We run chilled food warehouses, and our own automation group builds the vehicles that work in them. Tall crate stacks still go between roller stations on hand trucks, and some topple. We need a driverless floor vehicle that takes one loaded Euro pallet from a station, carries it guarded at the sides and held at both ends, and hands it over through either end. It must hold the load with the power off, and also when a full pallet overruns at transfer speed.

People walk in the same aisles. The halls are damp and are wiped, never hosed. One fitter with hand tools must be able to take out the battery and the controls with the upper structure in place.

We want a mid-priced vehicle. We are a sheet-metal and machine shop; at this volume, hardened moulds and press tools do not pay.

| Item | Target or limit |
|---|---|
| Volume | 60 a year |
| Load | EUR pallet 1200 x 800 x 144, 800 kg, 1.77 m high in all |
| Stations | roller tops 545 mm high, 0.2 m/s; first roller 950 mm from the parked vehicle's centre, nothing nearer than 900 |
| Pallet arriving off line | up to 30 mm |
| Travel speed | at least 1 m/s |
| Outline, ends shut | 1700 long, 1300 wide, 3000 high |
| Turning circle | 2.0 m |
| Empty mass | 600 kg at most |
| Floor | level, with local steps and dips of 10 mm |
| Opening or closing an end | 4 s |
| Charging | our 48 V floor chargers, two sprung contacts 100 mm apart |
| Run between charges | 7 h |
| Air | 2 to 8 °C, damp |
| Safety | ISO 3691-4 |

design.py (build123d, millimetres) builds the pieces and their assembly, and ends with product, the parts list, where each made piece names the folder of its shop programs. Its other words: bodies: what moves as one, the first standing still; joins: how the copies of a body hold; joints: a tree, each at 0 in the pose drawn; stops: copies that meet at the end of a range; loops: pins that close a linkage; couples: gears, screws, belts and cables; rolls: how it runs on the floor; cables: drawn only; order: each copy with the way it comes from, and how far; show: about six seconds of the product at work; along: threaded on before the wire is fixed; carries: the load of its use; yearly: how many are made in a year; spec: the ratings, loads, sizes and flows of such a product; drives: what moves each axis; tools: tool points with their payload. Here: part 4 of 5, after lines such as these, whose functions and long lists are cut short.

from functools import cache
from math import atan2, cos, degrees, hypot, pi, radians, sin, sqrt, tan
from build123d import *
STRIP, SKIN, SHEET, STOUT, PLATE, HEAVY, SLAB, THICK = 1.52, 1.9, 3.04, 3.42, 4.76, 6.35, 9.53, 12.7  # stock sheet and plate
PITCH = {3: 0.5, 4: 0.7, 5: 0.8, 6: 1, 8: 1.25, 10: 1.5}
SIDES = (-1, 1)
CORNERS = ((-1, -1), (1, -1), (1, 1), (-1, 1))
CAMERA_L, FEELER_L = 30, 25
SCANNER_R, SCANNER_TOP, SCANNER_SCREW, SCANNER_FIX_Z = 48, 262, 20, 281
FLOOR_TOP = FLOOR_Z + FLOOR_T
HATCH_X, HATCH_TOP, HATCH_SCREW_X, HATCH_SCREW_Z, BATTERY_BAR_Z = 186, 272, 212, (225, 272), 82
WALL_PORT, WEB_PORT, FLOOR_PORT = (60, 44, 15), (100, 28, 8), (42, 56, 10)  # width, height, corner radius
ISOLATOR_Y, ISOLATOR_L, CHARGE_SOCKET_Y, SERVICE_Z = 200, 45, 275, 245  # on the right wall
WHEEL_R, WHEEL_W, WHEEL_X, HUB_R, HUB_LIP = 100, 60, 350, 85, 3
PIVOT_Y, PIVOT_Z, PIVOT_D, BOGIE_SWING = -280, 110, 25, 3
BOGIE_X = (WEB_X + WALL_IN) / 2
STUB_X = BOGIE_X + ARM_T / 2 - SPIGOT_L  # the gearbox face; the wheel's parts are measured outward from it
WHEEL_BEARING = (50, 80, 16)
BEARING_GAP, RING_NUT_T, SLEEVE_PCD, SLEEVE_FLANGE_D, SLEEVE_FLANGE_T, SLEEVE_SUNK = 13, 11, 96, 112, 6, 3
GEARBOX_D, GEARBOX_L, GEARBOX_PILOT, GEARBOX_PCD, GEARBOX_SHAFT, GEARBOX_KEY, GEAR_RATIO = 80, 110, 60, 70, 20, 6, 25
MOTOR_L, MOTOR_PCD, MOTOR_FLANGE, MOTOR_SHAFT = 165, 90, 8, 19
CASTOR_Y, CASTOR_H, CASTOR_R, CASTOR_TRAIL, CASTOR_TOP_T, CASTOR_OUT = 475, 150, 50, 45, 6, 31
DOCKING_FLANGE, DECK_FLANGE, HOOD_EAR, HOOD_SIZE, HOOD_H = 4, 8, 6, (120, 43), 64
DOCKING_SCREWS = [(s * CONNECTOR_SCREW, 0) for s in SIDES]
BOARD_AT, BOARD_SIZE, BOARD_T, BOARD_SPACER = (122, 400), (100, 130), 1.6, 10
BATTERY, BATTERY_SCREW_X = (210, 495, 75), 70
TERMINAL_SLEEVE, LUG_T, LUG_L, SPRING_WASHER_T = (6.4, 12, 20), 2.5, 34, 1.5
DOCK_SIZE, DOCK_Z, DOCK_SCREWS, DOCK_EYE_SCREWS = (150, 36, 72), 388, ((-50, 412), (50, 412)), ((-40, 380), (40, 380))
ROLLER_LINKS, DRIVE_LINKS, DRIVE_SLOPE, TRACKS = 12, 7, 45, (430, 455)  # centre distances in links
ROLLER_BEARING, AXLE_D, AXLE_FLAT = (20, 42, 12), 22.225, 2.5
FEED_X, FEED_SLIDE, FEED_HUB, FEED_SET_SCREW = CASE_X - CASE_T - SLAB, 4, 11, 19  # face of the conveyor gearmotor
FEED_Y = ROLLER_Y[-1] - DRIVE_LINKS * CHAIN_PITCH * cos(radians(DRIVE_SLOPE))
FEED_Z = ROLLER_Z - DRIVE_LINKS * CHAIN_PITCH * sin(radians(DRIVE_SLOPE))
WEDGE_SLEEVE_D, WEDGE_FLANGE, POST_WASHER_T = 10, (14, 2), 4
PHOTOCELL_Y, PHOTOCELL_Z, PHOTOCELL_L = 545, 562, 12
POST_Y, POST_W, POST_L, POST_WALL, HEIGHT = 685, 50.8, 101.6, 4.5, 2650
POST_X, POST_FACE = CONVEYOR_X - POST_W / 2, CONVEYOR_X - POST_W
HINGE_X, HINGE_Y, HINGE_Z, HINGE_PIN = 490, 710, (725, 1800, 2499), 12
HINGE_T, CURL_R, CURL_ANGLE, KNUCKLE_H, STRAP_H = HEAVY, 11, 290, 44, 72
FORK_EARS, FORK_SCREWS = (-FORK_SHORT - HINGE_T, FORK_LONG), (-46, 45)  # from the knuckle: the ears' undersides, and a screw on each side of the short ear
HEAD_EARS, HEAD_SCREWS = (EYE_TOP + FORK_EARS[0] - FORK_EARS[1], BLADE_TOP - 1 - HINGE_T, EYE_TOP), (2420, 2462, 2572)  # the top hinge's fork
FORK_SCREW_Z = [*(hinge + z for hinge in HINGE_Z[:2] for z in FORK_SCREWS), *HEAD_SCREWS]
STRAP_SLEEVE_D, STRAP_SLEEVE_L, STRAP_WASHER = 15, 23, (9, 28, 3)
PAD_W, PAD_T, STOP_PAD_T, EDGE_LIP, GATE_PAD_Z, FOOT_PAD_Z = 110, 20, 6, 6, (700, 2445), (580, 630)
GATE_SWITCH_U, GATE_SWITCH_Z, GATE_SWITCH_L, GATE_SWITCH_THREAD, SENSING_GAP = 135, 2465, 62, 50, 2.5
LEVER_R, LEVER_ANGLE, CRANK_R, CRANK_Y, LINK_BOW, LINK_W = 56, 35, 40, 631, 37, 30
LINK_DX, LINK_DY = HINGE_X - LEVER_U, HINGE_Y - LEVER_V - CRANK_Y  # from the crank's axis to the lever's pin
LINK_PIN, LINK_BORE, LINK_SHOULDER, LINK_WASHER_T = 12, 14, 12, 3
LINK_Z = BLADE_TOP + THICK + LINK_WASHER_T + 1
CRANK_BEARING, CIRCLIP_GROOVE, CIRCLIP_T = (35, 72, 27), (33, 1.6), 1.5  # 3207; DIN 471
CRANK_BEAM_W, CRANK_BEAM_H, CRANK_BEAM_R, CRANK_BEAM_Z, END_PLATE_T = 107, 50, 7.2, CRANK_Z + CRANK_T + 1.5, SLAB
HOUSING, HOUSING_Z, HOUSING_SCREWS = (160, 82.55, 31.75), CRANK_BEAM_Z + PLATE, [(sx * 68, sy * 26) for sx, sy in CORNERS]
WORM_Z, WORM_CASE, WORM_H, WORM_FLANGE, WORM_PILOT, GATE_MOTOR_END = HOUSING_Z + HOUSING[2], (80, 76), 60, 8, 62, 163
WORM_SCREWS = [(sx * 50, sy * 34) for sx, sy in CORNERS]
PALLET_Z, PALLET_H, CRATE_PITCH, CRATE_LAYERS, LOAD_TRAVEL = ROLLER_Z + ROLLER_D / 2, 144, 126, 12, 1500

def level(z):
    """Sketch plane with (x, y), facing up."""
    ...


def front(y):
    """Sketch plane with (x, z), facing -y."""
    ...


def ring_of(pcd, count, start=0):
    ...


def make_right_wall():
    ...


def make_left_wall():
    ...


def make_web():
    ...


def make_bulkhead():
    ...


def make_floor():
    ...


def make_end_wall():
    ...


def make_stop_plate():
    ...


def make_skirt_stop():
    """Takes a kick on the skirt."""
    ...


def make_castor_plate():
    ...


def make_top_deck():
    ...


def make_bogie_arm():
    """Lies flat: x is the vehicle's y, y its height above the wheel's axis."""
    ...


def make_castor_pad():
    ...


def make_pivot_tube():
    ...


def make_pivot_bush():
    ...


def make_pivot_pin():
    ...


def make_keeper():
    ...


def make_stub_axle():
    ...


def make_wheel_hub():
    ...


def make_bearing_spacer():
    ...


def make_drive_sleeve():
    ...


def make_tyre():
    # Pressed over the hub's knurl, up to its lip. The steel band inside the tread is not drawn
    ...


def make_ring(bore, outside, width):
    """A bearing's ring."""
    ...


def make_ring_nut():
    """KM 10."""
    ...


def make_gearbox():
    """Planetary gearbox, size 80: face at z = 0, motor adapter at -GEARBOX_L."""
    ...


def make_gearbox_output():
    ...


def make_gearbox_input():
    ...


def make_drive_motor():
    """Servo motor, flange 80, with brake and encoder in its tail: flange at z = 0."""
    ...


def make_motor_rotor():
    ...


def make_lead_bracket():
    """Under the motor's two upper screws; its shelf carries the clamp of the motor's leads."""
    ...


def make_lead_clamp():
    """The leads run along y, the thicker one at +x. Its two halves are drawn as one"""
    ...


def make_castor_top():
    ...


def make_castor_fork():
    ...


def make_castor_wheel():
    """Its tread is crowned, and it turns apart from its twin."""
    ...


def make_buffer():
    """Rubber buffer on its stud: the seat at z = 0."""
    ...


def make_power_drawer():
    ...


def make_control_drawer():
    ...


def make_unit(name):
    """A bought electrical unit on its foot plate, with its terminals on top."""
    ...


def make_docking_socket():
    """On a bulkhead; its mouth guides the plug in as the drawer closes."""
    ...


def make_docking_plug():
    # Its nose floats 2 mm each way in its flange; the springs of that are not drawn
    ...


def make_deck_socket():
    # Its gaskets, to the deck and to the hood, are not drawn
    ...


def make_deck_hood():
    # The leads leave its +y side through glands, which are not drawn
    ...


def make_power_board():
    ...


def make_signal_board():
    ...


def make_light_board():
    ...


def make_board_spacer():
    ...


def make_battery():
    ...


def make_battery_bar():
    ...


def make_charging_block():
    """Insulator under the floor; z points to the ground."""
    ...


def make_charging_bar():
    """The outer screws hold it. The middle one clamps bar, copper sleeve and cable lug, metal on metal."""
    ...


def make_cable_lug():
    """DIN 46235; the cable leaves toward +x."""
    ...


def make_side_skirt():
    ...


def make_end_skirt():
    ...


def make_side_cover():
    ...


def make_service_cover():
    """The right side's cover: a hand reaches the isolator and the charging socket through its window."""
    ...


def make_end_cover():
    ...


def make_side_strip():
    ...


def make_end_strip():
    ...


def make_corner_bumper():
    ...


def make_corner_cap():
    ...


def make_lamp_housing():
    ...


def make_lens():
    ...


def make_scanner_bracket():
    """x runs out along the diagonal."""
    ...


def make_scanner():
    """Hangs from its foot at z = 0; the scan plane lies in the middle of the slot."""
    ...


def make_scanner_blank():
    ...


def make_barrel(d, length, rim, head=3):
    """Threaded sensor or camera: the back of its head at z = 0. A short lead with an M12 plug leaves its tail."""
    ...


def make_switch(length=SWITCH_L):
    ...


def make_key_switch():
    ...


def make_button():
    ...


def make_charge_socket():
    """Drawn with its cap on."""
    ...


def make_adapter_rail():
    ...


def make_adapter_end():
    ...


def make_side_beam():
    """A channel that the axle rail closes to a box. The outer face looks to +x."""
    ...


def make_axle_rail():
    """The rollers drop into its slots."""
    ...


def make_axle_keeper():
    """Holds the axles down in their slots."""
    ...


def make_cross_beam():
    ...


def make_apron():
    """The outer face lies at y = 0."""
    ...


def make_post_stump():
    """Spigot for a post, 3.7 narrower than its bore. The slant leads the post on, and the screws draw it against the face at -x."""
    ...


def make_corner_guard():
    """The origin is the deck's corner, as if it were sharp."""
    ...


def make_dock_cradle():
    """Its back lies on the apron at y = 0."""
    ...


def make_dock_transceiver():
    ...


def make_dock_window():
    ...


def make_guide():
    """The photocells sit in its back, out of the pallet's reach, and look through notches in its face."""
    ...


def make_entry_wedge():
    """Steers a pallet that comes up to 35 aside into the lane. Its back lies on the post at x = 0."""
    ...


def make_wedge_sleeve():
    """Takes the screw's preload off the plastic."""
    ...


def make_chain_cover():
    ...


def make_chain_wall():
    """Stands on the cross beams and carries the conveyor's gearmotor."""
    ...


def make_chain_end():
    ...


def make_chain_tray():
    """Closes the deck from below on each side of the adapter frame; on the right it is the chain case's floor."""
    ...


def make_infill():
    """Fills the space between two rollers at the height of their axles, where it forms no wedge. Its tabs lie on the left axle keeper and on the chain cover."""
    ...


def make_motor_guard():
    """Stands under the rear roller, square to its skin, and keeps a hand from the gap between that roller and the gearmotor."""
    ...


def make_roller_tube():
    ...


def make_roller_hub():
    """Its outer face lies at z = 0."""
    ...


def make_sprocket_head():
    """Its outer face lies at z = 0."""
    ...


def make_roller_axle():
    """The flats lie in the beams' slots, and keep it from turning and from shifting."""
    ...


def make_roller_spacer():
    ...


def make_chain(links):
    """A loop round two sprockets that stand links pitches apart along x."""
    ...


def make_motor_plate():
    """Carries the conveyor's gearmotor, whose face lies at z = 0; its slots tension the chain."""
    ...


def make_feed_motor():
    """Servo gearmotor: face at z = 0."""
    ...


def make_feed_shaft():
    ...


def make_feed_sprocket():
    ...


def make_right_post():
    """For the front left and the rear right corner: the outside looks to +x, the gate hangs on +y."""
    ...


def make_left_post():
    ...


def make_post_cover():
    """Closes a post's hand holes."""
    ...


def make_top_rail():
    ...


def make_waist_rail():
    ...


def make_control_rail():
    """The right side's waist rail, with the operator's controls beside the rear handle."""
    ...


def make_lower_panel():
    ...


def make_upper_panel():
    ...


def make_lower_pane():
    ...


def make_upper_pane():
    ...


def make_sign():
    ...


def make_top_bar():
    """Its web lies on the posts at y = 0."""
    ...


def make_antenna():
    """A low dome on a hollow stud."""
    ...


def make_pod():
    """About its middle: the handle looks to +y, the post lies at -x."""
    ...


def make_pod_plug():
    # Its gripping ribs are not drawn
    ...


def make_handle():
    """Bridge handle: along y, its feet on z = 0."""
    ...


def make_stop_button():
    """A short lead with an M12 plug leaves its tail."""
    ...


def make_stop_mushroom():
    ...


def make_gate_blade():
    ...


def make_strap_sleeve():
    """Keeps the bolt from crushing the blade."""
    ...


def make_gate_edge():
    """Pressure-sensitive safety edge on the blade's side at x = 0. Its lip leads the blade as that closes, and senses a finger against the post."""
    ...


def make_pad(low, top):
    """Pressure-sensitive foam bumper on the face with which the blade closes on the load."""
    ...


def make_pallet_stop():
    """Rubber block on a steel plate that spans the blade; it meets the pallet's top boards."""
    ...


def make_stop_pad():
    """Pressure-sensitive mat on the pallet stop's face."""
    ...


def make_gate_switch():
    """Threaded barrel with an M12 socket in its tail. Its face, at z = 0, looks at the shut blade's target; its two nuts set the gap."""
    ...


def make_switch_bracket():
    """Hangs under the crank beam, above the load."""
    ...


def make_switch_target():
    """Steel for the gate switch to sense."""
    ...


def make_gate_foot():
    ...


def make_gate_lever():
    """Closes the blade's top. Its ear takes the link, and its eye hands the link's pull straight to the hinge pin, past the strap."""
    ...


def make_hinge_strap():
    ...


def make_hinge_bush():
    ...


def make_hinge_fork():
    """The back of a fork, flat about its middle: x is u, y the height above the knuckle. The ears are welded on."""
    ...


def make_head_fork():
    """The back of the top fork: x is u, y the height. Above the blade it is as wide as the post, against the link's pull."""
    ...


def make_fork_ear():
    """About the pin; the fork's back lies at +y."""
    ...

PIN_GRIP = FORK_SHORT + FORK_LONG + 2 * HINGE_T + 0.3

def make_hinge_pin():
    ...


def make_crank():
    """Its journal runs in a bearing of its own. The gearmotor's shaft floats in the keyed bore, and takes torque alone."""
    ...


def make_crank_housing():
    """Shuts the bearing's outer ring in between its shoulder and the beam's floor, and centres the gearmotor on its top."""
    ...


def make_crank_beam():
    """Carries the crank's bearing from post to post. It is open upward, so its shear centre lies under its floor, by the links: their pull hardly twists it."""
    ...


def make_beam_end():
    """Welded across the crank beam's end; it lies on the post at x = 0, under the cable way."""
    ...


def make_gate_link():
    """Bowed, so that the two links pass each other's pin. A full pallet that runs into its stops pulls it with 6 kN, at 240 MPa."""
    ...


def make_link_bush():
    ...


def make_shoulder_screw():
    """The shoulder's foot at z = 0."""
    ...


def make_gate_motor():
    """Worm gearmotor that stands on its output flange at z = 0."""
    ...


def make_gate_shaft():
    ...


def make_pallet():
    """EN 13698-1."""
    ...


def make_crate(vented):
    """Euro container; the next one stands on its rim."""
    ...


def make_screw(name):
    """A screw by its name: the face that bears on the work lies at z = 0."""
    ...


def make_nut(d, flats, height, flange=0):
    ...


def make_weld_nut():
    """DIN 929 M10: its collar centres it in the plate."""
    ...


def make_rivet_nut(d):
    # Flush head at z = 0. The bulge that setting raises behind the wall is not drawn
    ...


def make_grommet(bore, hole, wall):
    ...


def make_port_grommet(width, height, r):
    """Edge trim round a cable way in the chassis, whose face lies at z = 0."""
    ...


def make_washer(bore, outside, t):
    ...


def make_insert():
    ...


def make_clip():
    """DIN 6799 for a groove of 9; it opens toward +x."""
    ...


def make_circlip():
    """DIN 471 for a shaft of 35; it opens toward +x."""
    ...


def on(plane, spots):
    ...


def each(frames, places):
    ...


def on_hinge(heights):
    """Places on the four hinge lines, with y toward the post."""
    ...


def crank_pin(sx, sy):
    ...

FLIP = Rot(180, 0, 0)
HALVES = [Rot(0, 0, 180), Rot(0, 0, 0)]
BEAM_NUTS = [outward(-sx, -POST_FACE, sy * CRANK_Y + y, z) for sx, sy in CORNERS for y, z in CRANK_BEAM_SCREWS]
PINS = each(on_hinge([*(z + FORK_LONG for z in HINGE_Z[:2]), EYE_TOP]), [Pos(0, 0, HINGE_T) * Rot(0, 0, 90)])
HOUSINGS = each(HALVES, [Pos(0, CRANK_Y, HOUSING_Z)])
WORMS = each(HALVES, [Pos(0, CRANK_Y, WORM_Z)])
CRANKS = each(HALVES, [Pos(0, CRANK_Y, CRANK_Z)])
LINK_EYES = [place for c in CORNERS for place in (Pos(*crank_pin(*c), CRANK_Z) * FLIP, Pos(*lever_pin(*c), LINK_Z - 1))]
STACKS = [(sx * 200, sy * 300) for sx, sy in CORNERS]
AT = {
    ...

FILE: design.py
    "Fork ear": on_hinge([*(hinge + z for hinge in HINGE_Z[:2] for z in FORK_EARS), *HEAD_EARS]),
    "Fork screw": each(on_hinge([0]), on(front(HINGE_Y - POST_Y - HINGE_T), [(0, z) for z in FORK_SCREW_Z])),
    "Hinge pin": PINS,
    "Pin clip": each(PINS, [Pos(0, 0, -PIN_GRIP - 1.125)]),
    "Gate motor": WORMS,
    "Gate shaft": WORMS,
    "Gate motor screw": each(WORMS, on(level(WORM_FLANGE), WORM_SCREWS)),
    "Crank": CRANKS,
    "Crank beam": each(HALVES, [Pos(0, CRANK_Y)]),
    "Beam end": [Pos(sx * POST_FACE, sy * CRANK_Y) * HALVES[sx > 0] for sx, sy in CORNERS],
    "Beam rivet nut": BEAM_NUTS,
    "Crank beam screw": each(BEAM_NUTS, [Pos(0, 0, END_PLATE_T)]),
    "Crank housing": HOUSINGS,
    "Housing screw": each(HOUSINGS, [Pos(x, y, -PLATE) * FLIP for x, y in HOUSING_SCREWS]),
    "Crank bearing inner": HOUSINGS,
    "Crank bearing outer": HOUSINGS,
    "Crank circlip": each(HOUSINGS, [Pos(0, 0, CRANK_BEARING[2])]),
    "Gate link": [Pos(*crank_pin(sx, sy), LINK_Z) * Rot(0, 0, degrees(atan2(sy * LINK_DY, sx * LINK_DX))) for sx, sy in CORNERS],
    "Link bush": LINK_EYES,
    "Link screw": LINK_EYES,
    "Link washer": each(LINK_EYES[1::2], [Pos(0, 0, -LINK_WASHER_T)]),
    "Pallet": [Pos(0, 0, PALLET_Z)],
    "Crate": [Pos(x, y, PALLET_Z + PALLET_H + k * CRATE_PITCH) for k in range(CRATE_LAYERS) for x, y in STACKS],
    "Closed crate": [Pos(x, y, PALLET_Z + PALLET_H + CRATE_LAYERS * CRATE_PITCH) for x, y in STACKS],
}

STEEL, STRONG, C45, DC01, FREE_CUTTING, PA12 = "mild steel S235", "structural steel S355", "steel C45", "steel DC01", "free-cutting steel 11SMnPb30", "PA12"
ALU_SHEET, ALU_PLATE, ALU_SECTION, STAINLESS = "aluminium 5052-H32", "aluminium 6061-T6", "aluminium 6063-T6", "stainless steel 304"
PALE, GREY, DARK, BLACK, YELLOW = "#c4ccd6 paint", "#6c7785 paint", "#4c525c paint", "#1d1b20 paint", "#d3d04e paint"
PALE_PLASTIC, DARK_PLASTIC, ZINC, BLACKENED = "#c4ccd6 plastic", "#4c525c plastic", "zinc steel", "blackened steel"
MADE = {  # material, finish
    "Left wall": (STEEL, DARK),
    "Right wall": (STEEL, DARK),
    "Web": (STEEL, DARK),
    "Bulkhead": (STEEL, DARK),
    "Floor": (STEEL, DARK),
    "End wall": (STEEL, DARK),
    "Stop plate": (STEEL, DARK),
    "Castor plate": (STEEL, DARK),
    "Skirt stop": (STEEL, DARK),
    "Top deck": (ALU_PLATE, BLACK),
    "Bogie arm": (STRONG, BLACK),
    "Castor pad": (STRONG, BLACK),
    "Pivot tube": (STRONG, BLACK),
    "Pivot bush": ("phosphor bronze", "bronze"),
    "Pivot pin": (C45, "steel"),
    "Keeper": (STEEL, ZINC),
    "Stub axle": (C45, ZINC),
    "Wheel hub": (C45, ZINC),
    "Bearing spacer": (C45, BLACKENED),
    "Drive sleeve": (C45, ZINC),
    "Charging block": ("acetal (POM)", "black plastic"),
    "Charging bar": ("copper", "nickel"),
    "Control drawer": (ALU_SHEET, "aluminium"),
    "Power drawer": (ALU_SHEET, "aluminium"),
    "Signal board": ("FR4", "green plastic"),
    "Power board": ("FR4", "green plastic"),
    "Light board": ("FR4", "white plastic"),
    "Battery bar": (STEEL, ZINC),
    "Side cover": (DC01, PALE),
    "Side skirt": (DC01, PALE),
    "Side strip": (DC01, GREY),
    "End cover": (DC01, PALE),
    "End skirt": (DC01, PALE),
    "End strip": (DC01, GREY),
    "Corner bumper": ("PC-ABS", DARK_PLASTIC),
    "Lamp housing": (PA12, PALE),
    "White lens": ("acrylic", "#f4f8ff plastic"),
    "Red lens": ("acrylic", "#e8304a plastic"),
    "Scanner bracket": (STEEL, BLACK),
    "Scanner blank": (PA12, "black plastic"),
    "Corner cap": ("PC-ABS", DARK_PLASTIC),
    "Adapter rail": (STEEL, BLACK),
    "Adapter end": (STEEL, BLACK),
    "Side beam": (STEEL, PALE),
    "Axle rail": (STEEL, PALE),
    "Cross beam": (STEEL, PALE),
    "Apron": (STEEL, PALE),
    "Post stump": (STEEL, PALE),
    "Corner guard": (STEEL, DARK),
    "Dock cradle": (PA12, PALE),
    "Guide": (STAINLESS, "stainless steel"),
    "Chain cover": (STAINLESS, "stainless steel"),
    "Chain wall": (STEEL, PALE),
    "Chain end": (STEEL, PALE),
    "Chain tray": (ALU_SHEET, PALE),
    "Roller tube": (STEEL, ZINC),
    "Roller hub": (STRONG, ZINC),
    "Sprocket head": (STRONG, ZINC),
    "Roller axle": (FREE_CUTTING, ZINC),
    "Roller spacer": (FREE_CUTTING, ZINC),
    "Motor plate": (STEEL, ZINC),
    "Right post": (ALU_SECTION, PALE),
    "Left post": (ALU_SECTION, PALE),
    "Top rail": (ALU_SECTION, PALE),
    "Waist rail": (ALU_SHEET, PALE),
    "Lower panel": (ALU_SHEET, PALE),
    "Upper panel": (ALU_SHEET, PALE),
    "Lower pane": ("PC", "clear"),
    "Upper pane": ("PC", "clear"),
    "Sign": (ALU_SHEET, "#e6ecf5 paint"),
    "Pod": (ALU_SECTION, PALE),
    "Top bar": (ALU_SHEET, PALE),
    "Gate blade": (ALU_SECTION, YELLOW),
    "Gate foot": ("PC-ABS", DARK_PLASTIC),
    "Gate lever": (ALU_PLATE, YELLOW),
    "Hinge strap": (STRONG, DARK),
    "Hinge bush": ("acetal (POM)", "black plastic"),
    "Hinge fork": (STRONG, PALE),
    "Crank": (C45, ZINC),
    "Gate link": (STRONG, ZINC),
    "Service cover": (DC01, PALE),
    "Axle keeper": (DC01, ZINC),
    "Entry wedge": ("acetal (POM)", PALE_PLASTIC),
    "Control rail": (ALU_SHEET, PALE),
    "Lead bracket": (STEEL, ZINC),
    "Infill": (ALU_SHEET, "aluminium"),
    "Motor guard": (ALU_SHEET, BLACK),
    "Post cover": (ALU_SHEET, PALE),
    "Head fork": (STRONG, PALE),
    "Fork ear": (STRONG, PALE),
    "Crank beam": (ALU_SHEET, PALE),
    "Crank housing": (ALU_PLATE, "aluminium"),
    "Switch bracket": (STEEL, PALE),
    "Switch target": (STEEL, ZINC),
    "Beam end": (ALU_SHEET, PALE),
}
SCREWS = {  # screws in metal go in with a medium threadlocker; those through the panes are drawn snug only
    "Deck screw": "ISO10642 M5x16",
    "Deck socket screw": "ISO4762 M4x16",
    "Hood screw": "ISO4762 M6x12",
    "Keeper screw": "ISO4762 M5x10",
    "Stub screw": "ISO4762 M8x25",
    "Gearbox screw": "ISO4762 M6x25",
    "Motor screw": "ISO4762 M5x20",
    "Lead clamp screw": "ISO4762 M5x20",
    "Sleeve screw": "ISO4762 M6x16",
    "Castor screw": "ISO4762 M10x16",
    "Block screw": "ISO10642 M5x16",
    "Bar screw": "ISO10642 M6x30",
    "Terminal screw": "ISO10642 M6x40",
    "Socket screw": "ISO7380 M5x10",
    "Plug screw": "ISO7380 M5x10",
    "Speaker screw": "ISO4762 M4x8",
    "Drawer screw": "ISO4762 M5x25",  # long enough to draw the docking plugs home
    "Control unit screw": "ISO4762 M4x8",
    "Power unit screw": "ISO4762 M4x8",
    "Board screw": "ISO4762 M3x6",
    "Battery screw": "ISO4762 M6x12",
    "Battery bar screw": "ISO4762 M5x10",
    "Cover screw": "ISO7380 M5x12",
    "Bumper screw": "ISO7380 M5x10",
    "Lamp screw": "TAPPING 4.2x16",
    "Light board screw": "TAPPING 2.9x9.5",
    "Bracket screw": "ISO4762 M5x10",
    "Scanner screw": "ISO4762 M5x10",
    "Cap screw": "ISO7380 M5x10",
    "Adapter screw": "ISO4762 M10x30",
    "Cross beam screw": "ISO4762 M10x20",
    "Guard screw": "ISO7380 M5x10",
    "Cradle screw": "ISO7380 M5x10",
    "Transceiver screw": "ISO7380 M5x12",
    "Guide screw": "ISO7380 M5x10",
    "Tray screw": "ISO7380 M5x8",
    "Axle keeper screw": "ISO7380 M5x8",
    "Infill screw": "ISO7380 M5x8",
    "Motor guard screw": "ISO7380 M5x8",
    "Wedge screw": "ISO4762 M6x20",
    "Plate screw": "ISO4762 M8x20",
    "Feed motor screw": "ISO4762 M6x20",
    "Sprocket set screw": "ISO4026 M6x10",
    "Post screw": "ISO4762 M8x20",
    "Post cover screw": "ISO7380 M4x8",
    "Switch bracket screw": "ISO7380 M5x16",
    "Target screw": "ISO7380 M6x16",
    "Pallet stop screw": "ISO4762 M6x16",
    "Panel screw": "ISO7380 M4x8",
    "Panel foot screw": "ISO7380 M5x8",
    "Pane screw": "ISO7380 M5x16",
    "Pod screw": "ISO4762 M6x20",
    "Handle screw": "ISO4762 M6x20",
    "Top bar screw": "ISO7380 M8x20",
    "Strap bolt": "ISO7380 M8x45",
    "Fork screw": "ISO7380 M8x20",
    "Gate motor screw": "ISO4762 M5x20",
    "Housing screw": "ISO4762 M8x20",
    "Crank beam screw": "ISO4762 M8x25",
}
BRIGHT_SCREWS = ("Strap bolt", "Fork screw", "Top bar screw", "Cover screw")

if __name__ == "__main__":
    assembly = Compound(children=[
        *[place * make_left_wall() for place in AT["Left wall"]],  # Left wall
        *[place * make_right_wall() for place in AT["Right wall"]],  # Right wall
        *[place * make_web() for place in AT["Web"]],  # Web
        *[place * make_bulkhead() for place in AT["Bulkhead"]],  # Bulkhead
        *[place * make_floor() for place in AT["Floor"]],  # Floor
        *[place * make_end_wall() for place in AT["End wall"]],  # End wall
        *[place * make_stop_plate() for place in AT["Stop plate"]],  # Stop plate
        *[place * make_castor_plate() for place in AT["Castor plate"]],  # Castor plate
        *[place * make_skirt_stop() for place in AT["Skirt stop"]],  # Skirt stop
        *[place * make_weld_nut() for place in AT["Wall nut"]],  # Wall nut
        *[place * make_buffer() for place in AT["Buffer"]],  # Buffer
        *[place * make_top_deck() for place in AT["Top deck"]],  # Top deck
        *[place * make_screw(SCREWS["Deck screw"]) for place in AT["Deck screw"]],  # Deck screw
        *[place * make_deck_socket() for place in AT["Deck socket"]],  # Deck socket
        *[place * make_screw(SCREWS["Deck socket screw"]) for place in AT["Deck socket screw"]],  # Deck socket screw
        *[place * make_deck_hood() for place in AT["Deck hood"]],  # Deck hood
        *[place * make_screw(SCREWS["Hood screw"]) for place in AT["Hood screw"]],  # Hood screw
        *[place * make_bogie_arm() for place in AT["Bogie arm"]],  # Bogie arm
        *[place * make_castor_pad() for place in AT["Castor pad"]],  # Castor pad
        *[place * make_pivot_tube() for place in AT["Pivot tube"]],  # Pivot tube
        *[place * make_pivot_bush() for place in AT["Pivot bush"]],  # Pivot bush
        *[place * make_pivot_pin() for place in AT["Pivot pin"]],  # Pivot pin
        *[place * make_keeper() for place in AT["Keeper"]],  # Keeper
        *[place * make_screw(SCREWS["Keeper screw"]) for place in AT["Keeper screw"]],  # Keeper screw
        *[place * make_stub_axle() for place in AT["Stub axle"]],  # Stub axle
        *[place * make_screw(SCREWS["Stub screw"]) for place in AT["Stub screw"]],  # Stub screw
        *[place * make_gearbox() for place in AT["Gearbox"]],  # Gearbox
        *[place * make_gearbox_output() for place in AT["Gearbox output"]],  # Gearbox output
        *[place * make_gearbox_input() for place in AT["Gearbox input"]],  # Gearbox input
        *[place * make_screw(SCREWS["Gearbox screw"]) for place in AT["Gearbox screw"]],  # Gearbox screw
        *[place * make_drive_motor() for place in AT["Drive motor"]],  # Drive motor
        *[place * make_motor_rotor() for place in AT["Motor rotor"]],  # Motor rotor
        *[place * make_screw(SCREWS["Motor screw"]) for place in AT["Motor screw"]],  # Motor screw
        *[place * make_lead_bracket() for place in AT["Lead bracket"]],  # Lead bracket
        *[place * make_lead_clamp() for place in AT["Lead clamp"]],  # Lead clamp
        *[place * make_screw(SCREWS["Lead clamp screw"]) for place in AT["Lead clamp screw"]],  # Lead clamp screw
        *[place * make_wheel_hub() for place in AT["Wheel hub"]],  # Wheel hub
        *[place * make_tyre() for place in AT["Tyre"]],  # Tyre
        *[place * make_ring(WHEEL_BEARING[0], 60, WHEEL_BEARING[2]) for place in AT["Wheel bearing inner"]],  # Wheel bearing inner
        *[place * make_ring(60.1, *WHEEL_BEARING[1:]) for place in AT["Wheel bearing outer"]],  # Wheel bearing outer
        *[place * make_bearing_spacer() for place in AT["Bearing spacer"]],  # Bearing spacer
        *[place * make_ring_nut() for place in AT["Ring nut"]],  # Ring nut
        *[place * make_drive_sleeve() for place in AT["Drive sleeve"]],  # Drive sleeve
        *[place * make_screw(SCREWS["Sleeve screw"]) for place in AT["Sleeve screw"]],  # Sleeve screw
        *[place * make_castor_top() for place in AT["Castor top"]],  # Castor top
        *[place * make_castor_fork() for place in AT["Castor fork"]],  # Castor fork
        *[place * make_castor_wheel() for place in AT["Castor wheel"]],  # Castor wheel
        *[place * make_screw(SCREWS["Castor screw"]) for place in AT["Castor screw"]],  # Castor screw
        *[place * make_charging_block() for place in AT["Charging block"]],  # Charging block
        *[place * make_screw(SCREWS["Block screw"]) for place in AT["Block screw"]],  # Block screw
        *[place * make_charging_bar() for place in AT["Charging bar"]],  # Charging bar
        *[place * make_screw(SCREWS["Bar screw"]) for place in AT["Bar screw"]],  # Bar screw
        *[place * make_nut(6, 10, 6, 14) for place in AT["Bar nut"]],  # Bar nut
        *[place * make_screw(SCREWS["Terminal screw"]) for place in AT["Terminal screw"]],  # Terminal screw
        *[place * make_washer(*TERMINAL_SLEEVE) for place in AT["Terminal sleeve"]],  # Terminal sleeve
        *[place * make_cable_lug() for place in AT["Cable lug"]],  # Cable lug
        *[place * make_washer(6.4, 14, SPRING_WASHER_T) for place in AT["Spring washer"]],  # Spring washer
        *[place * make_nut(6, 10, 5.2) for place in AT["Terminal nut"]],  # Terminal nut
        *[place * make_port_grommet(*WALL_PORT) for place in AT["Wall grommet"]],  # Wall grommet
        *[place * make_port_grommet(*WEB_PORT) for place in AT["Web grommet"]],  # Web grommet
        *[place * make_port_grommet(*FLOOR_PORT) for place in AT["Bulkhead grommet"]],  # Bulkhead grommet
        *[place * make_docking_socket() for place in AT["Docking socket"]],  # Docking socket
        *[place * make_screw(SCREWS["Socket screw"]) for place in AT["Socket screw"]],  # Socket screw
        *[place * make_docking_plug() for place in AT["Docking plug"]],  # Docking plug
        *[place * make_screw(SCREWS["Plug screw"]) for place in AT["Plug screw"]],  # Plug screw
        *[place * make_control_drawer() for place in AT["Control drawer"]],  # Control drawer
        *[place * make_power_drawer() for place in AT["Power drawer"]],  # Power drawer
        *[place * make_screw(SCREWS["Drawer screw"]) for place in AT["Drawer screw"]],  # Drawer screw
        *[place * make_unit("Computer") for place in AT["Computer"]],  # Computer
        *[place * make_unit("Router") for place in AT["Router"]],  # Router
        *[place * make_unit("Safety controller") for place in AT["Safety controller"]],  # Safety controller
        *[place * make_unit("Loudspeaker") for place in AT["Loudspeaker"]],  # Loudspeaker
        *[place * make_screw(SCREWS["Speaker screw"]) for place in AT["Speaker screw"]],  # Speaker screw
        *[place * make_unit("Charge contactor") for place in AT["Charge contactor"]],  # Charge contactor
        *[place * make_unit("Servo drive") for place in AT["Servo drive"]],  # Servo drive
        *[place * make_unit("Converter") for place in AT["Converter"]],  # Converter
        *[place * make_unit("Contactor") for place in AT["Contactor"]],  # Contactor
        *[place * make_unit("Fuse block") for place in AT["Fuse block"]],  # Fuse block
        *[place * make_unit("Precharge resistor") for place in AT["Precharge resistor"]],  # Precharge resistor
        *[place * make_unit("Brake chopper") for place in AT["Brake chopper"]],  # Brake chopper
        *[place * make_screw(SCREWS["Control unit screw"]) for place in AT["Control unit screw"]],  # Control unit screw
        *[place * make_screw(SCREWS["Power unit screw"]) for place in AT["Power unit screw"]],  # Power unit screw
        *[place * make_board_spacer() for place in AT["Board spacer"]],  # Board spacer
        *[place * make_signal_board() for place in AT["Signal board"]],  # Signal board
        *[place * make_power_board() for place in AT["Power board"]],  # Power board
        *[place * make_screw(SCREWS["Board screw"]) for place in AT["Board screw"]],  # Board screw
        *[place * make_switch(ISOLATOR_L) for place in AT["Isolator"]],  # Isolator
        *[place * make_charge_socket() for place in AT["Charge socket"]],  # Charge socket
        *[place * make_key_switch() for place in AT["Mode switch"]],  # Mode switch
        *[place * make_button() for place in AT["Reset button"]],  # Reset button
        *[place * make_switch() for place in AT["Brake release switch"]],  # Brake release switch
        *[place * make_nut(22, 27, 6) for place in AT["Switch nut"]],  # Switch nut
        *[place * make_nut(22, 27, 6) for place in AT["Control nut"]],  # Control nut
        *[place * make_battery() for place in AT["Battery"]],  # Battery
        *[place * make_battery_bar() for place in AT["Battery bar"]],  # Battery bar
        *[place * make_screw(SCREWS["Battery screw"]) for place in AT["Battery screw"]],  # Battery screw
        *[place * make_screw(SCREWS["Battery bar screw"]) for place in AT["Battery bar screw"]],  # Battery bar screw
        *[place * make_side_cover() for place in AT["Side cover"]],  # Side cover
        *[place * make_service_cover() for place in AT["Service cover"]],  # Service cover
        *[place * make_side_skirt() for place in AT["Side skirt"]],  # Side skirt
        *[place * make_side_strip() for place in AT["Side strip"]],  # Side strip
        *[place * make_end_cover() for place in AT["End cover"]],  # End cover
        *[place * make_end_skirt() for place in AT["End skirt"]],  # End skirt
        *[place * make_end_strip() for place in AT["End strip"]],  # End strip
        *[place * make_screw(SCREWS["Cover screw"]) for place in AT["Cover screw"]],  # Cover screw
        *[place * make_barrel(18, FEELER_L, 24) for place in AT["Proximity sensor"]],  # Proximity sensor
        *[place * make_barrel(18, PHOTOCELL_L, 24, 25) for place in AT["Photocell"]],  # Photocell
        *[place * make_nut(18, 24, 4) for place in AT["Sensor nut"]],  # Sensor nut
        *[place * make_barrel(30, CAMERA_L, 36) for place in AT["Camera"]],  # Camera
        *[place * make_nut(30, 36, 5) for place in AT["Camera nut"]],  # Camera nut
        *[place * make_corner_bumper() for place in AT["Corner bumper"]],  # Corner bumper
        *[place * make_screw(SCREWS["Bumper screw"]) for place in AT["Bumper screw"]],  # Bumper screw
        *[place * make_lamp_housing() for place in AT["Lamp housing"]],  # Lamp housing
        *[place * make_screw(SCREWS["Lamp screw"]) for place in AT["Lamp screw"]],  # Lamp screw
        *[place * make_lens() for place in AT["White lens"]],  # White lens
        *[place * make_lens() for place in AT["Red lens"]],  # Red lens
        *[place * make_light_board() for place in AT["Light board"]],  # Light board
        *[place * make_screw(SCREWS["Light board screw"]) for place in AT["Light board screw"]],  # Light board screw
        *[place * make_scanner_bracket() for place in AT["Scanner bracket"]],  # Scanner bracket
        *[place * make_screw(SCREWS["Bracket screw"]) for place in AT["Bracket screw"]],  # Bracket screw
        *[place * make_scanner() for place in AT["Scanner"]],  # Scanner
        *[place * make_scanner_blank() for place in AT["Scanner blank"]],  # Scanner blank
        *[place * make_insert() for place in AT["Blank insert"]],  # Blank insert
        *[place * make_screw(SCREWS["Scanner screw"]) for place in AT["Scanner screw"]],  # Scanner screw
        *[place * make_corner_cap() for place in AT["Corner cap"]],  # Corner cap
        *[place * make_screw(SCREWS["Cap screw"]) for place in AT["Cap screw"]],  # Cap screw
        *[place * make_adapter_rail() for place in AT["Adapter rail"]],  # Adapter rail
        *[place * make_adapter_end() for place in AT["Adapter end"]],  # Adapter end
        *[place * make_weld_nut() for place in AT["Rail nut"]],  # Rail nut
        *[place * make_screw(SCREWS["Adapter screw"]) for place in AT["Adapter screw"]],  # Adapter screw
        *[place * make_side_beam() for place in AT["Side beam"]],  # Side beam
        *[place * make_axle_rail() for place in AT["Axle rail"]],  # Axle rail
        *[place * make_cross_beam() for place in AT["Cross beam"]],  # Cross beam
        *[place * make_screw(SCREWS["Cross beam screw"]) for place in AT["Cross beam screw"]],  # Cross beam screw
        *[place * make_apron() for place in AT["Apron"]],  # Apron
        *[place * make_post_stump() for place in AT["Post stump"]],  # Post stump
        *[place * make_corner_guard() for place in AT["Corner guard"]],  # Corner guard
        *[place * make_screw(SCREWS["Guard screw"]) for place in AT["Guard screw"]],  # Guard screw
        *[place * make_dock_cradle() for place in AT["Dock cradle"]],  # Dock cradle
        *[place * make_screw(SCREWS["Cradle screw"]) for place in AT["Cradle screw"]],  # Cradle screw
        *[place * make_dock_transceiver() for place in AT["Dock transceiver"]],  # Dock transceiver
        *[place * make_dock_window() for place in AT["Dock window"]],  # Dock window
        *[place * make_screw(SCREWS["Transceiver screw"]) for place in AT["Transceiver screw"]],  # Transceiver screw
        *[place * make_guide() for place in AT["Guide"]],  # Guide
        *[place * make_chain_cover() for place in AT["Chain cover"]],  # Chain cover
        *[place * make_screw(SCREWS["Guide screw"]) for place in AT["Guide screw"]],  # Guide screw
        *[place * make_entry_wedge() for place in AT["Entry wedge"]],  # Entry wedge
        *[place * make_rivet_nut(6) for place in AT["Wedge rivet nut"]],  # Wedge rivet nut
        *[place * make_wedge_sleeve() for place in AT["Wedge sleeve"]],  # Wedge sleeve
        *[place * make_screw(SCREWS["Wedge screw"]) for place in AT["Wedge screw"]],  # Wedge screw
        *[place * make_chain_wall() for place in AT["Chain wall"]],  # Chain wall
        *[place * make_chain_end() for place in AT["Chain end"]],  # Chain end
        *[place * make_chain_tray() for place in AT["Chain tray"]],  # Chain tray
        *[place * make_screw(SCREWS["Tray screw"]) for place in AT["Tray screw"]],  # Tray screw
        *[place * make_infill() for place in AT["Infill"]],  # Infill
        *[place * make_screw(SCREWS["Infill screw"]) for place in AT["Infill screw"]],  # Infill screw
        *[place * make_motor_guard() for place in AT["Motor guard"]],  # Motor guard
        *[place * make_screw(SCREWS["Motor guard screw"]) for place in AT["Motor guard screw"]],  # Motor guard screw
        *[place * make_roller_tube() for place in AT["Roller tube"]],  # Roller tube
        *[place * make_roller_hub() for place in AT["Roller hub"]],  # Roller hub
        *[place * make_sprocket_head() for place in AT["Sprocket head"]],  # Sprocket head
        *[place * make_roller_axle() for place in AT["Roller axle"]],  # Roller axle
        *[place * make_ring(ROLLER_BEARING[0], 27, ROLLER_BEARING[2]) for place in AT["Roller bearing inner"]],  # Roller bearing inner
        *[place * make_ring(27.1, *ROLLER_BEARING[1:]) for place in AT["Roller bearing outer"]],  # Roller bearing outer
        *[place * make_roller_spacer() for place in AT["Roller spacer"]],  # Roller spacer
        *[place * make_axle_keeper() for place in AT["Axle keeper"]],  # Axle keeper
        *[place * make_screw(SCREWS["Axle keeper screw"]) for place in AT["Axle keeper screw"]],  # Axle keeper screw
        *[place * make_chain(ROLLER_LINKS) for place in AT["Roller chain"]],  # Roller chain
        *[place * make_chain(DRIVE_LINKS) for place in AT["Drive chain"]],  # Drive chain
        *[place * make_motor_plate() for place in AT["Motor plate"]],  # Motor plate
        *[place * make_washer(8.4, 16, 1.6) for place in AT["Plate washer"]],  # Plate washer
        *[place * make_screw(SCREWS["Plate screw"]) for place in AT["Plate screw"]],  # Plate screw
        *[place * make_feed_motor() for place in AT["Feed motor"]],  # Feed motor
        *[place * make_feed_shaft() for place in AT["Feed shaft"]],  # Feed shaft
        *[place * make_screw(SCREWS["Feed motor screw"]) for place in AT["Feed motor screw"]],  # Feed motor screw
        *[place * make_feed_sprocket() for place in AT["Feed sprocket"]],  # Feed sprocket
        *[place * make_screw(SCREWS["Sprocket set screw"]) for place in AT["Sprocket set screw"]],  # Sprocket set screw
        *[place * make_right_post() for place in AT["Right post"]],  # Right post
        *[place * make_left_post() for place in AT["Left post"]],  # Left post
        *[place * make_rivet_nut(8) for place in AT["Post rivet nut"]],  # Post rivet nut
        *[place * make_grommet(6, 20, POST_WALL) for place in AT["Grommet"]],  # Grommet
        *[place * make_washer(8.4, 21, POST_WASHER_T) for place in AT["Post washer"]],  # Post washer
        *[place * make_screw(SCREWS["Post screw"]) for place in AT["Post screw"]],  # Post screw
        *[place * make_post_cover() for place in AT["Post cover"]],  # Post cover
        *[place * make_screw(SCREWS["Post cover screw"]) for place in AT["Post cover screw"]],  # Post cover screw
        *[place * make_switch_bracket() for place in AT["Switch bracket"]],  # Switch bracket
        *[place * make_screw(SCREWS["Switch bracket screw"]) for place in AT["Switch bracket screw"]],  # Switch bracket screw
        *[place * make_nut(5, 8, 5, 11.8) for place in AT["Switch bracket nut"]],  # Switch bracket nut
        *[place * make_gate_switch() for place in AT["Gate switch"]],  # Gate switch
        *[place * make_nut(18, 24, 4) for place in AT["Gate switch nut"]],  # Gate switch nut
        *[place * make_switch_target() for place in AT["Switch target"]],  # Switch target
        *[place * make_rivet_nut(6) for place in AT["Target rivet nut"]],  # Target rivet nut
        *[place * make_screw(SCREWS["Target screw"]) for place in AT["Target screw"]],  # Target screw
        *[place * make_top_rail() for place in AT["Top rail"]],  # Top rail
        *[place * make_waist_rail() for place in AT["Waist rail"]],  # Waist rail
        *[place * make_control_rail() for place in AT["Control rail"]],  # Control rail
        *[place * make_lower_panel() for place in AT["Lower panel"]],  # Lower panel
        *[place * make_upper_panel() for place in AT["Upper panel"]],  # Upper panel

        *[place * make_screw(SCREWS["Panel screw"]) for place in AT["Panel screw"]],  # Panel screw
        *[place * make_screw(SCREWS["Panel foot screw"]) for place in AT["Panel foot screw"]],  # Panel foot screw
        *[place * make_lower_pane() for place in AT["Lower pane"]],  # Lower pane
        *[place * make_upper_pane() for place in AT["Upper pane"]],  # Upper pane
        *[place * make_sign() for place in AT["Sign"]],  # Sign
        *[place * make_screw(SCREWS["Pane screw"]) for place in AT["Pane screw"]],  # Pane screw
        *[place * make_nut(5, 8, 5, 11.8) for place in AT["Pane nut"]],  # Pane nut
        *[place * make_pod() for place in AT["Pod"]],  # Pod
        *[place * make_rivet_nut(6) for place in AT["Pod rivet nut"]],  # Pod rivet nut
        *[place * make_screw(SCREWS["Pod screw"]) for place in AT["Pod screw"]],  # Pod screw
        *[place * make_pod_plug() for place in AT["Pod plug"]],  # Pod plug
        *[place * make_handle() for place in AT["Handle"]],  # Handle
        *[place * make_screw(SCREWS["Handle screw"]) for place in AT["Handle screw"]],  # Handle screw
        *[place * make_stop_button() for place in AT["Stop button"]],  # Stop button
        *[place * make_stop_mushroom() for place in AT["Stop mushroom"]],  # Stop mushroom
        *[place * make_nut(22, 27, 6) for place in AT["Stop nut"]],  # Stop nut
        *[place * make_top_bar() for place in AT["Top bar"]],  # Top bar
        *[place * make_screw(SCREWS["Top bar screw"]) for place in AT["Top bar screw"]],  # Top bar screw
        *[place * make_antenna() for place in AT["Antenna"]],  # Antenna
        *[place * make_nut(12, 17, 4) for place in AT["Antenna nut"]],  # Antenna nut
        *[place * make_gate_blade() for place in AT["Gate blade"]],  # Gate blade
        *[place * make_gate_edge() for place in AT["Gate edge"]],  # Gate edge
        *[place * make_pad(*GATE_PAD_Z) for place in AT["Gate pad"]],  # Gate pad
        *[place * make_pad(*FOOT_PAD_Z) for place in AT["Foot pad"]],  # Foot pad
        *[place * make_stop_pad() for place in AT["Stop pad"]],  # Stop pad
        *[place * make_gate_foot() for place in AT["Gate foot"]],  # Gate foot
        *[place * make_pallet_stop() for place in AT["Pallet stop"]],  # Pallet stop
        *[place * make_rivet_nut(6) for place in AT["Blade rivet nut"]],  # Blade rivet nut
        *[place * make_screw(SCREWS["Pallet stop screw"]) for place in AT["Pallet stop screw"]],  # Pallet stop screw
        *[place * make_gate_lever() for place in AT["Gate lever"]],  # Gate lever
        *[place * make_hinge_strap() for place in AT["Hinge strap"]],  # Hinge strap
        *[place * make_screw(SCREWS["Strap bolt"]) for place in AT["Strap bolt"]],  # Strap bolt
        *[place * make_strap_sleeve() for place in AT["Strap sleeve"]],  # Strap sleeve
        *[place * make_washer(*STRAP_WASHER) for place in AT["Strap washer"]],  # Strap washer
        *[place * make_nut(8, 13, 6.8) for place in AT["Strap nut"]],  # Strap nut
        *[place * make_hinge_bush() for place in AT["Hinge bush"]],  # Hinge bush
        *[place * make_link_bush() for place in AT["Lever bush"]],  # Lever bush
        *[place * make_hinge_fork() for place in AT["Hinge fork"]],  # Hinge fork
        *[place * make_head_fork() for place in AT["Head fork"]],  # Head fork
        *[place * make_fork_ear() for place in AT["Fork ear"]],  # Fork ear
        *[place * make_screw(SCREWS["Fork screw"]) for place in AT["Fork screw"]],  # Fork screw
        *[place * make_hinge_pin() for place in AT["Hinge pin"]],  # Hinge pin
        *[place * make_clip() for place in AT["Pin clip"]],  # Pin clip
        *[place * make_gate_motor() for place in AT["Gate motor"]],  # Gate motor
        *[place * make_gate_shaft() for place in AT["Gate shaft"]],  # Gate shaft
        *[place * make_screw(SCREWS["Gate motor screw"]) for place in AT["Gate motor screw"]],  # Gate motor screw
        *[place * make_crank() for place in AT["Crank"]],  # Crank
        *[place * make_crank_beam() for place in AT["Crank beam"]],  # Crank beam
        *[place * make_beam_end() for place in AT["Beam end"]],  # Beam end
        *[place * make_rivet_nut(8) for place in AT["Beam rivet nut"]],  # Beam rivet nut
        *[place * make_screw(SCREWS["Crank beam screw"]) for place in AT["Crank beam screw"]],  # Crank beam screw
        *[place * make_crank_housing() for place in AT["Crank housing"]],  # Crank housing
        *[place * make_screw(SCREWS["Housing screw"]) for place in AT["Housing screw"]],  # Housing screw
        *[place * make_ring(CRANK_BEARING[0], 48, CRANK_BEARING[2]) for place in AT["Crank bearing inner"]],  # Crank bearing inner
        *[place * make_ring(48.1, *CRANK_BEARING[1:]) for place in AT["Crank bearing outer"]],  # Crank bearing outer
        *[place * make_circlip() for place in AT["Crank circlip"]],  # Crank circlip
        *[place * make_gate_link() for place in AT["Gate link"]],  # Gate link
        *[place * make_link_bush() for place in AT["Link bush"]],  # Link bush
        *[place * make_shoulder_screw() for place in AT["Link screw"]],  # Link screw
        *[place * make_washer(10.2, 25, LINK_WASHER_T) for place in AT["Link washer"]],  # Link washer
        *[place * make_pallet() for place in AT["Pallet"]],  # Pallet
        *[place * make_crate(True) for place in AT["Crate"]],  # Crate
        *[place * make_crate(False) for place in AT["Closed crate"]],  # Closed crate
    ])


# ---------------------------------------------------------------- the product
def copies(name, part=0, parts=1):
    """The copies of a piece, or one of several equal shares of them."""
    count = len(AT[name]) // parts
    return [f"{name}-{part * count + k + 1}" for k in range(count)]


def share(names, part=0, parts=1):
    return [copy for name in names for copy in copies(name, part, parts)]


def joined(how, first, second):
    """Each copy of the first piece with the copy of the second that it belongs to."""
    return [[copy, f"{second}-{k * len(AT[second]) // len(AT[first]) + 1}", how] for k, copy in enumerate(copies(first))]


def thread(male, d, start, end, pitch=None):
    return {"male": male, "d": d, "pitch": pitch or PITCH[d], "from": list(start), "to": list(end)}


def tapped(d, spots, z0, z1):
    return [thread(False, d, (*p, z0), (*p, z1)) for p in spots]


def bought(name, finish, grams, threads=(), **more):
    return {"bought": name, "finish": finish, "grams": grams, **({"threads": list(threads)} if threads else {}), **more}


def panel_thread(d, pitch, length):
    return [thread(True, d, (0, 0, 0), (0, 0, -length), pitch)]


def nut_thread(d, pitch, height):
    return [thread(False, d, (0, 0, 0), (0, 0, height), pitch)]


WHEEL_GEARBOX = "planetary gearbox size 80, two stages, 25:1, 110 Nm, 176 Nm peak"
WHEEL_MOTOR = "brushless servo motor 48 V 750 W 2.4 Nm 3000 rpm with safe encoder and 24 V spring brake 3.2 Nm, 800 J a stop"
CASTOR = "twin-wheel swivel castor 100 mm, crowned polyurethane, offset 45, 600 kg"
FEED_MOTOR = "servo gear motor 48 V 400 W 64:1 50 Nm with encoder and 24 V spring brake, 80 Nm at the shaft"
GATE_MOTOR = "self-locking worm gear motor 24 V 30 W 8 Nm 10 rpm with output flange and absolute Hall angle sensor"
CONTACTOR = "DC contactor 48 V 150 A with mirror contact, coil 24 V 6 W"
TRANSCEIVER = "optical docking transceiver 24 V 2 W"
STOP_BUTTON = "short emergency stop button 22 mm, two break contacts, 24 V 3 A, with 0.3 m lead and M12 plug"
CRANK_BALL_BEARING = "double-row angular contact ball bearing 3207-2RS, 35 x 72 x 27"
BOUGHT = {
    "Buffer": bought("rubber buffer 25 x 20 with M8 stud", "black rubber", 22, panel_thread(8, 1.25, 12), material="rubber NR"),
    **dict.fromkeys(("Wall nut", "Rail nut"), bought("weld nut DIN 929 M10", "steel", 10, tapped(10, [(0, 0)], -1.15, 8))),
    "Deck socket": bought("heavy-duty connector 24B, modular, bulkhead housing IP65", "#8d949c paint", 380, tapped(6, DOCKING_SCREWS, DECK_FLANGE, 0)),
    "Deck hood": bought("heavy-duty connector 24B, modular, hood IP65 with screw locking", "#8d949c paint", 450),
    "Docking socket": bought("docking connector 24B, modular, female half, power ways 100 A", "#8d949c plastic", 280),
    "Docking plug": bought("docking connector 24B, modular, floating male half, power ways 100 A", "#8d949c plastic", 280),
    "Gearbox": bought(WHEEL_GEARBOX, "blackened steel", 1900, tapped(6, ring_of(GEARBOX_PCD, 4, 45), 0, -14) + tapped(5, ring_of(MOTOR_PCD, 4, 45), -GEARBOX_L, 14 - GEARBOX_L)),
    "Gearbox output": bought(WHEEL_GEARBOX, "steel", 700),
    "Gearbox input": bought(WHEEL_GEARBOX, "steel", 300),
    "Drive motor": bought(WHEEL_MOTOR, "black paint", 2700),
    "Motor rotor": bought(WHEEL_MOTOR, "steel", 900),
    "Lead clamp": bought("twin cable clamp with inserts for 9 and 6 mm", "black plastic", 14, material="PA6-GF30"),
    "Tyre": bought("polyurethane press-on tyre 200/60-170", "#b9762f plastic", 1300, material="polyurethane"),
    "Wheel bearing inner": bought("ball bearing 6010-2RS, 50 x 80 x 16", "steel", 100),
    "Wheel bearing outer": bought("ball bearing 6010-2RS, 50 x 80 x 16", "steel", 160),
    "Ring nut": bought("self-locking ring nut KM 10, M50 x 1.5", "steel", 140, nut_thread(50, 1.5, RING_NUT_T)),
    "Castor top": bought(CASTOR, "zinc steel", 1300),
    "Castor fork": bought(CASTOR, "zinc steel", 1200),
    "Castor wheel": bought(CASTOR, "#b9762f plastic", 450),
    "Bar nut": bought("flange nut DIN 6923 M6", "brass", 3, nut_thread(6, 1, 6)),
    "Terminal sleeve": bought("copper spacer sleeve 12 x 6.4 x 20, tinned", "tin", 14, material="copper"),
    "Cable lug": bought("cable lug DIN 46235 6-16, tinned", "tin", 12, material="copper"),
    "Spring washer": bought("conical spring washer DIN 6796 M6, drawn flat", "stainless steel", 1),
    "Terminal nut": {"bought": "ISO4032 M6"},
    "Servo drive": bought("servo drive 48 V 30 A, 60 A peak, with safe torque off, encoder splitter and CANopen", "#2a2d31 paint", 550),
    "Converter": bought("DC converter 48 V to 24 V 240 W, limited to 10 A", "aluminium", 900),
    "Contactor": bought(CONTACTOR, "black plastic", 420),
    "Charge contactor": bought(CONTACTOR, "black plastic", 420),
    "Fuse block": bought("fuse block 58 V: main 100 A, charger 50 A, 40 A, 40 A, 20 A, 20 A, 15 A, 15 A, with minus bar", "#b02a22 plastic", 350),
    "Precharge resistor": bought("wire-wound resistor 22 ohm in an aluminium housing, 100 J a pulse", "#c8a13c paint", 60),
    "Brake chopper": bought("brake chopper 56 V with its resistor, 1500 J a stop", "aluminium", 400),
    "Computer": bought("fanless vehicle computer 24 V 40 W with inertial unit", "#3b4046 paint", 1700),
    "Router": bought("wireless router 24 V 6 W", "#35608f plastic", 350),
    "Safety controller": bought("safety controller 24 V 8 W with speed monitor for two encoders and three pairs of force-guided relays", "yellow plastic", 900),
    "Loudspeaker": bought("loudspeaker 8 ohm 5 W", "black plastic", 160),
    "Board spacer": bought("hexagon spacer M3 x 10, male and female", "brass", 2, [thread(True, 3, (0, 0, 0), (0, 0, -4)), *tapped(3, [(0, 0)], BOARD_SPACER, BOARD_SPACER - 7)]),
    "Isolator": bought("battery isolator switch 48 V 125 A", "red plastic", 130, panel_thread(22, 1.5, 16)),
    "Charge socket": bought("two-pole charging socket 48 V 15 A with cap", "black plastic", 50, panel_thread(22, 1.5, 16)),
    "Mode switch": bought("key switch 22 mm, off, manual, automatic, 24 V 3 A", "nickel", 70, panel_thread(22, 1.5, 16)),
    "Reset button": bought("push button 22 mm, 24 V 3 A", "#2f62b0 plastic", 35, panel_thread(22, 1.5, 16)),
    "Brake release switch": bought("rotary switch 22 mm with spring return, two make contacts, 24 V 3 A", "black plastic", 60, panel_thread(22, 1.5, 16)),
    **dict.fromkeys(("Switch nut", "Control nut"), bought("panel nut M22 x 1.5", "black plastic", 4, nut_thread(22, 1.5, 6))),
    "Battery": bought("lithium NMC battery 48 V 34 Ah with protection circuit, thermistor and CAN", "#24272b paint", 14000,
                      [thread(False, 6, (s * BATTERY_SCREW_X, 0, BATTERY_BAR_Z - FLOOR_TOP), (s * BATTERY_SCREW_X, -14, BATTERY_BAR_Z - FLOOR_TOP)) for s in SIDES]),
    "Proximity sensor": bought("time-of-flight sensor M18, 24 V 0.5 W", "#aab1ba plastic", 30, panel_thread(18, 1, FEELER_L)),
    "Photocell": bought("diffuse photocell M18, 24 V 0.5 W", "black plastic", 25, panel_thread(18, 1, PHOTOCELL_L)),
    **dict.fromkeys(("Sensor nut", "Gate switch nut"), bought("sensor nut M18 x 1", "nickel", 6, nut_thread(18, 1, 4))),
    "Camera": bought("depth camera M30, 24 V 3 W", "#23272e plastic", 90, panel_thread(30, 1.5, CAMERA_L)),
    "Camera nut": bought("sensor nut M30 x 1.5", "nickel", 16, nut_thread(30, 1.5, 5)),
    "Scanner": bought("safety laser scanner 270 degrees, 24 V 6 W", "#17191f plastic", 800, tapped(5, [(0, s * SCANNER_SCREW) for s in SIDES], 0, -10)),
    "Blank insert": {"bought": "INSERT M5x8"},
    "Dock transceiver": bought(TRANSCEIVER, "#30363f plastic", 260, [thread(False, 5, (x, 4, z), (x, 14, z)) for x, z in DOCK_EYE_SCREWS]),
    "Dock window": bought(TRANSCEIVER, "#8496ad plastic", 4),
    "Roller bearing inner": {"bought": "BEARING 6004"},
    "Roller bearing outer": {"bought": "BEARING 6004"},
    "Plate washer": {"bought": "ISO7089 M8"},
    "Roller chain": bought("roller chain 08B-1, 40 links with its connecting link", "blackened steel", 355),
    "Drive chain": bought("roller chain 08B-1, 30 links with its connecting link", "blackened steel", 265),
    "Feed motor": bought(FEED_MOTOR, "black paint", 3700, tapped(6, ring_of(GEARBOX_PCD, 4, 45), 0, -14)),
    "Feed shaft": bought(FEED_MOTOR, "steel", 500),
    "Feed sprocket": bought("sprocket 08B-1, 16 teeth, bore 20 with keyway", "steel", 250, [thread(False, 6, (0, -20, FEED_SET_SCREW), (0, -10, FEED_SET_SCREW))]),
    **dict.fromkeys(("Pane nut", "Switch bracket nut"), bought("flange nut DIN 6923 M5", "stainless steel", 2, nut_thread(5, 0.8, 5))),
    **dict.fromkeys(("Post rivet nut", "Beam rivet nut"), bought("knurled rivet nut M8 with flush head", ZINC, 5, tapped(8, [(0, 0)], 0, -16))),
    **dict.fromkeys(("Pod rivet nut", "Wedge rivet nut", "Blade rivet nut", "Target rivet nut"), bought("knurled rivet nut M6 with flush head", ZINC, 3, tapped(6, [(0, 0)], 0, -12))),
    "Wedge sleeve": bought("flanged steel spacer sleeve 10 x 6.4 x 10", ZINC, 5),
    "Post washer": bought("heavy washer DIN 7349 M8", ZINC, 9),
    "Antenna": bought("dome antenna 2.4 and 5 GHz with M12 stud", PALE_PLASTIC, 70, panel_thread(12, 1, 13)),
    "Antenna nut": bought("panel nut M12 x 1", "nickel", 4, nut_thread(12, 1, 4)),
    "Gate edge": bought("pressure-sensitive safety edge 31 x 8 with sensing lip, self-adhesive", "#4c525c rubber", 420, material="rubber EPDM"),
    "Gate pad": bought("pressure-sensitive safety bumper 110 x 20, 1745 long, self-adhesive, trips at 50 N, 12 overtravel", "#d3d04e rubber", 950, material="polyurethane"),
    "Foot pad": bought("pressure-sensitive safety bumper 110 x 20, 50 long, self-adhesive, trips at 50 N, 12 overtravel", "#4c525c rubber", 35, material="polyurethane"),
    "Stop pad": bought("pressure-sensitive safety mat 67 x 37 x 6, self-adhesive, trips at 50 N, bears 8 MPa", "black rubber", 18, material="polyurethane"),
    "Gate switch": bought("inductive safety sensor M18, flush, 24 V 1 W, two channels, surely on from 1 to 5 mm on steel, surely off from 7", "nickel", 70, panel_thread(18, 1, GATE_SWITCH_THREAD)),
    "Pallet stop": bought("rubber stop buffer 70 x 40 x 30 on a steel plate 120 x 40", "black rubber", 245),
    "Grommet": bought("split cable grommet 6 x 20, with strain relief", "black rubber", 3, material="rubber EPDM"),
    **dict.fromkeys(("Wall grommet", "Web grommet", "Bulkhead grommet"), bought("grommet strip for 5 mm plate, cut to length", "black rubber", 8, material="rubber EPDM")),
    "Strap sleeve": bought("spacer sleeve 15 x 8.4 x 23", "aluminium", 8),
    "Strap washer": bought("large washer ISO 7094 M8, 9 x 28 x 3", ZINC, 13),
    "Pod plug": bought("ribbed plug for square tube 70", PALE_PLASTIC, 20, material="LDPE"),
    "Handle": bought("bridge handle 179", "#1b2029 plastic", 110, material="PA6-GF30"),
    "Stop button": bought(STOP_BUTTON, "#d2cc62 plastic", 45, panel_thread(22, 1.5, 14)),
    "Stop mushroom": bought(STOP_BUTTON, "#b8402c plastic", 8),
    "Stop nut": bought("panel nut M22 x 1.5", "black plastic", 4, nut_thread(22, 1.5, 6)),
    "Strap nut": {"bought": "ISO4032 M8"},
    "Hinge pin": bought("grooved clevis pin 12 x 167, tempered stainless steel 1.4057", "stainless steel", 155),
    "Pin clip": {"bought": "DIN6799 9"},
    "Gate motor": bought(GATE_MOTOR, "#8d949c paint", 1150),
    "Gate shaft": bought(GATE_MOTOR, "steel", 150),
    "Crank bearing inner": bought(CRANK_BALL_BEARING, "steel", 150),
    "Crank bearing outer": bought(CRANK_BALL_BEARING, "steel", 290),
    "Crank circlip": bought("circlip DIN 471 35 x 1.5", "blackened steel", 4),
    **dict.fromkeys(("Link bush", "Lever bush"), bought("flanged bronze plain bush 12 x 14 x 11", "bronze", 5, material="phosphor bronze")),
    "Link screw": bought("shoulder screw 12 x 12, M10", "blackened steel", 34, panel_thread(10, 1.5, 16)),
    "Link washer": bought("hardened washer 10.2 x 25 x 3", "blackened steel", 10),
    "Pallet": bought("EUR pallet 1200 x 800", "#d8cdb4 paint", 24000, material="spruce", prop=True),
    "Crate": bought("vented Euro container 600 x 400", "#b5b29c plastic", 1200, material="HDPE", prop=True),
    "Closed crate": bought("Euro container 600 x 400", "#aeafa6 plastic", 1300, material="HDPE", prop=True),
}

SIDE_NAMES, END_NAMES, CORNER_NAMES = ("left", "right"), ("front", "rear"), ("front left", "front right", "rear right", "rear left")
WALLS, POSTS = ("Left wall-1", "Right wall-1"), ("Right post-1", "Left post-2", "Right post-2", "Left post-1")
WAIST_RAILS, UPPER_COVERS = ("Waist rail-1", "Control rail-1"), ("Side cover-1", "Service cover-1", "End cover-1", "End cover-2")
X, Y, Z = (1, 0, 0), (0, 1, 0), (0, 0, 1)
BELOW = (0, 0, -1)
bodies, joints, couples, loops, stops, drives = {"frame": ["Web-1"]}, [], [], [], [], []


def joint(name, parent, at, axis, members, kind="hinge", **more):
    bodies[name] = members
    joints.append({"name": name, "type": kind, "on": parent, "moves": name, "at": list(at), "axis": list(axis), **more})


# 2.4 Nm through 25:1, at 94%, gives 56 Nm at a wheel, and 3000 rpm gives 1.26 m/s. The bogies follow the floor between their buffers.
for i, (s, name) in enumerate(zip(SIDES, SIDE_NAMES)):
    bogie, wheel, rotor = f"{name} bogie", f"{name} wheel", f"{name} rotor"
    joint(bogie, "frame", (s * BOGIE_X, PIVOT_Y, PIVOT_Z), X,
          share(["Bogie arm", "Castor pad", "Pivot tube", "Pivot bush", "Stub axle", "Stub screw", "Gearbox", "Gearbox screw", "Drive motor", "Motor screw", "Wheel bearing inner", "Bearing spacer", "Ring nut"], i, 2)
          + share(["Castor top", "Castor screw"], i, 4) + copies("Lead bracket", i, 2) + share(["Lead clamp", "Lead clamp screw"], 2 * i, 4),
          range=[-BOGIE_SWING, BOGIE_SWING], holds_by="load")  # it is the floor that sets a bogie
    stops += [{"joint": bogie, "at": k * BOGIE_SWING, "between": [f"Bogie arm-{i + 1}", buffer]} for k, buffer in zip(SIDES, copies("Buffer", i, 2))]
    joint(wheel, bogie, (s * WHEEL_X, 0, WHEEL_R), X, share(["Wheel hub", "Tyre", "Wheel bearing outer", "Drive sleeve", "Sleeve screw", "Gearbox output"], i, 2))
    joint(rotor, bogie, (s * (STUB_X - GEARBOX_L), 0, WHEEL_R), X, share(["Motor rotor", "Gearbox input"], i, 2))
    couples.append({"follows": rotor, "drive": wheel, "ratio": GEAR_RATIO, "between": share(["Gearbox input", "Gearbox output"], i, 2), "unit": True})
    drives.append({"joint": wheel, "by": share(["Drive motor", "Motor rotor"], i, 2), "rated": 56, "peak": 150, "speed": 720, "brake": True})
for i, ((sx, sy), name) in enumerate(zip(CORNERS, CORNER_NAMES)):
    joint(f"{name} swivel", f"{SIDE_NAMES[i]} bogie" if sy < 0 else "frame", (sx * BOGIE_X, sy * CASTOR_Y, CASTOR_H - 14), Z, copies("Castor fork", i, 4))
    for s, wheel in zip(SIDE_NAMES, copies("Castor wheel", i, 4)):
        joint(f"{name} castor {s}", f"{name} swivel", (sx * BOGIE_X, sy * CASTOR_Y + CASTOR_TRAIL, CASTOR_R), X, [wheel])

# One chain drives the rear roller, six more pass the drive on: 50 Nm pulls the pallet with 1200 N at 0.2 m/s.
joint("conveyor", "frame", (FEED_X, FEED_Y, FEED_Z), X, share(["Feed shaft", "Feed sprocket", "Sprocket set screw"]))
drives.append({"joint": "conveyor", "by": ["Feed motor-1", "Feed shaft-1"], "rated": 50, "peak": 80, "speed": 280, "brake": True})
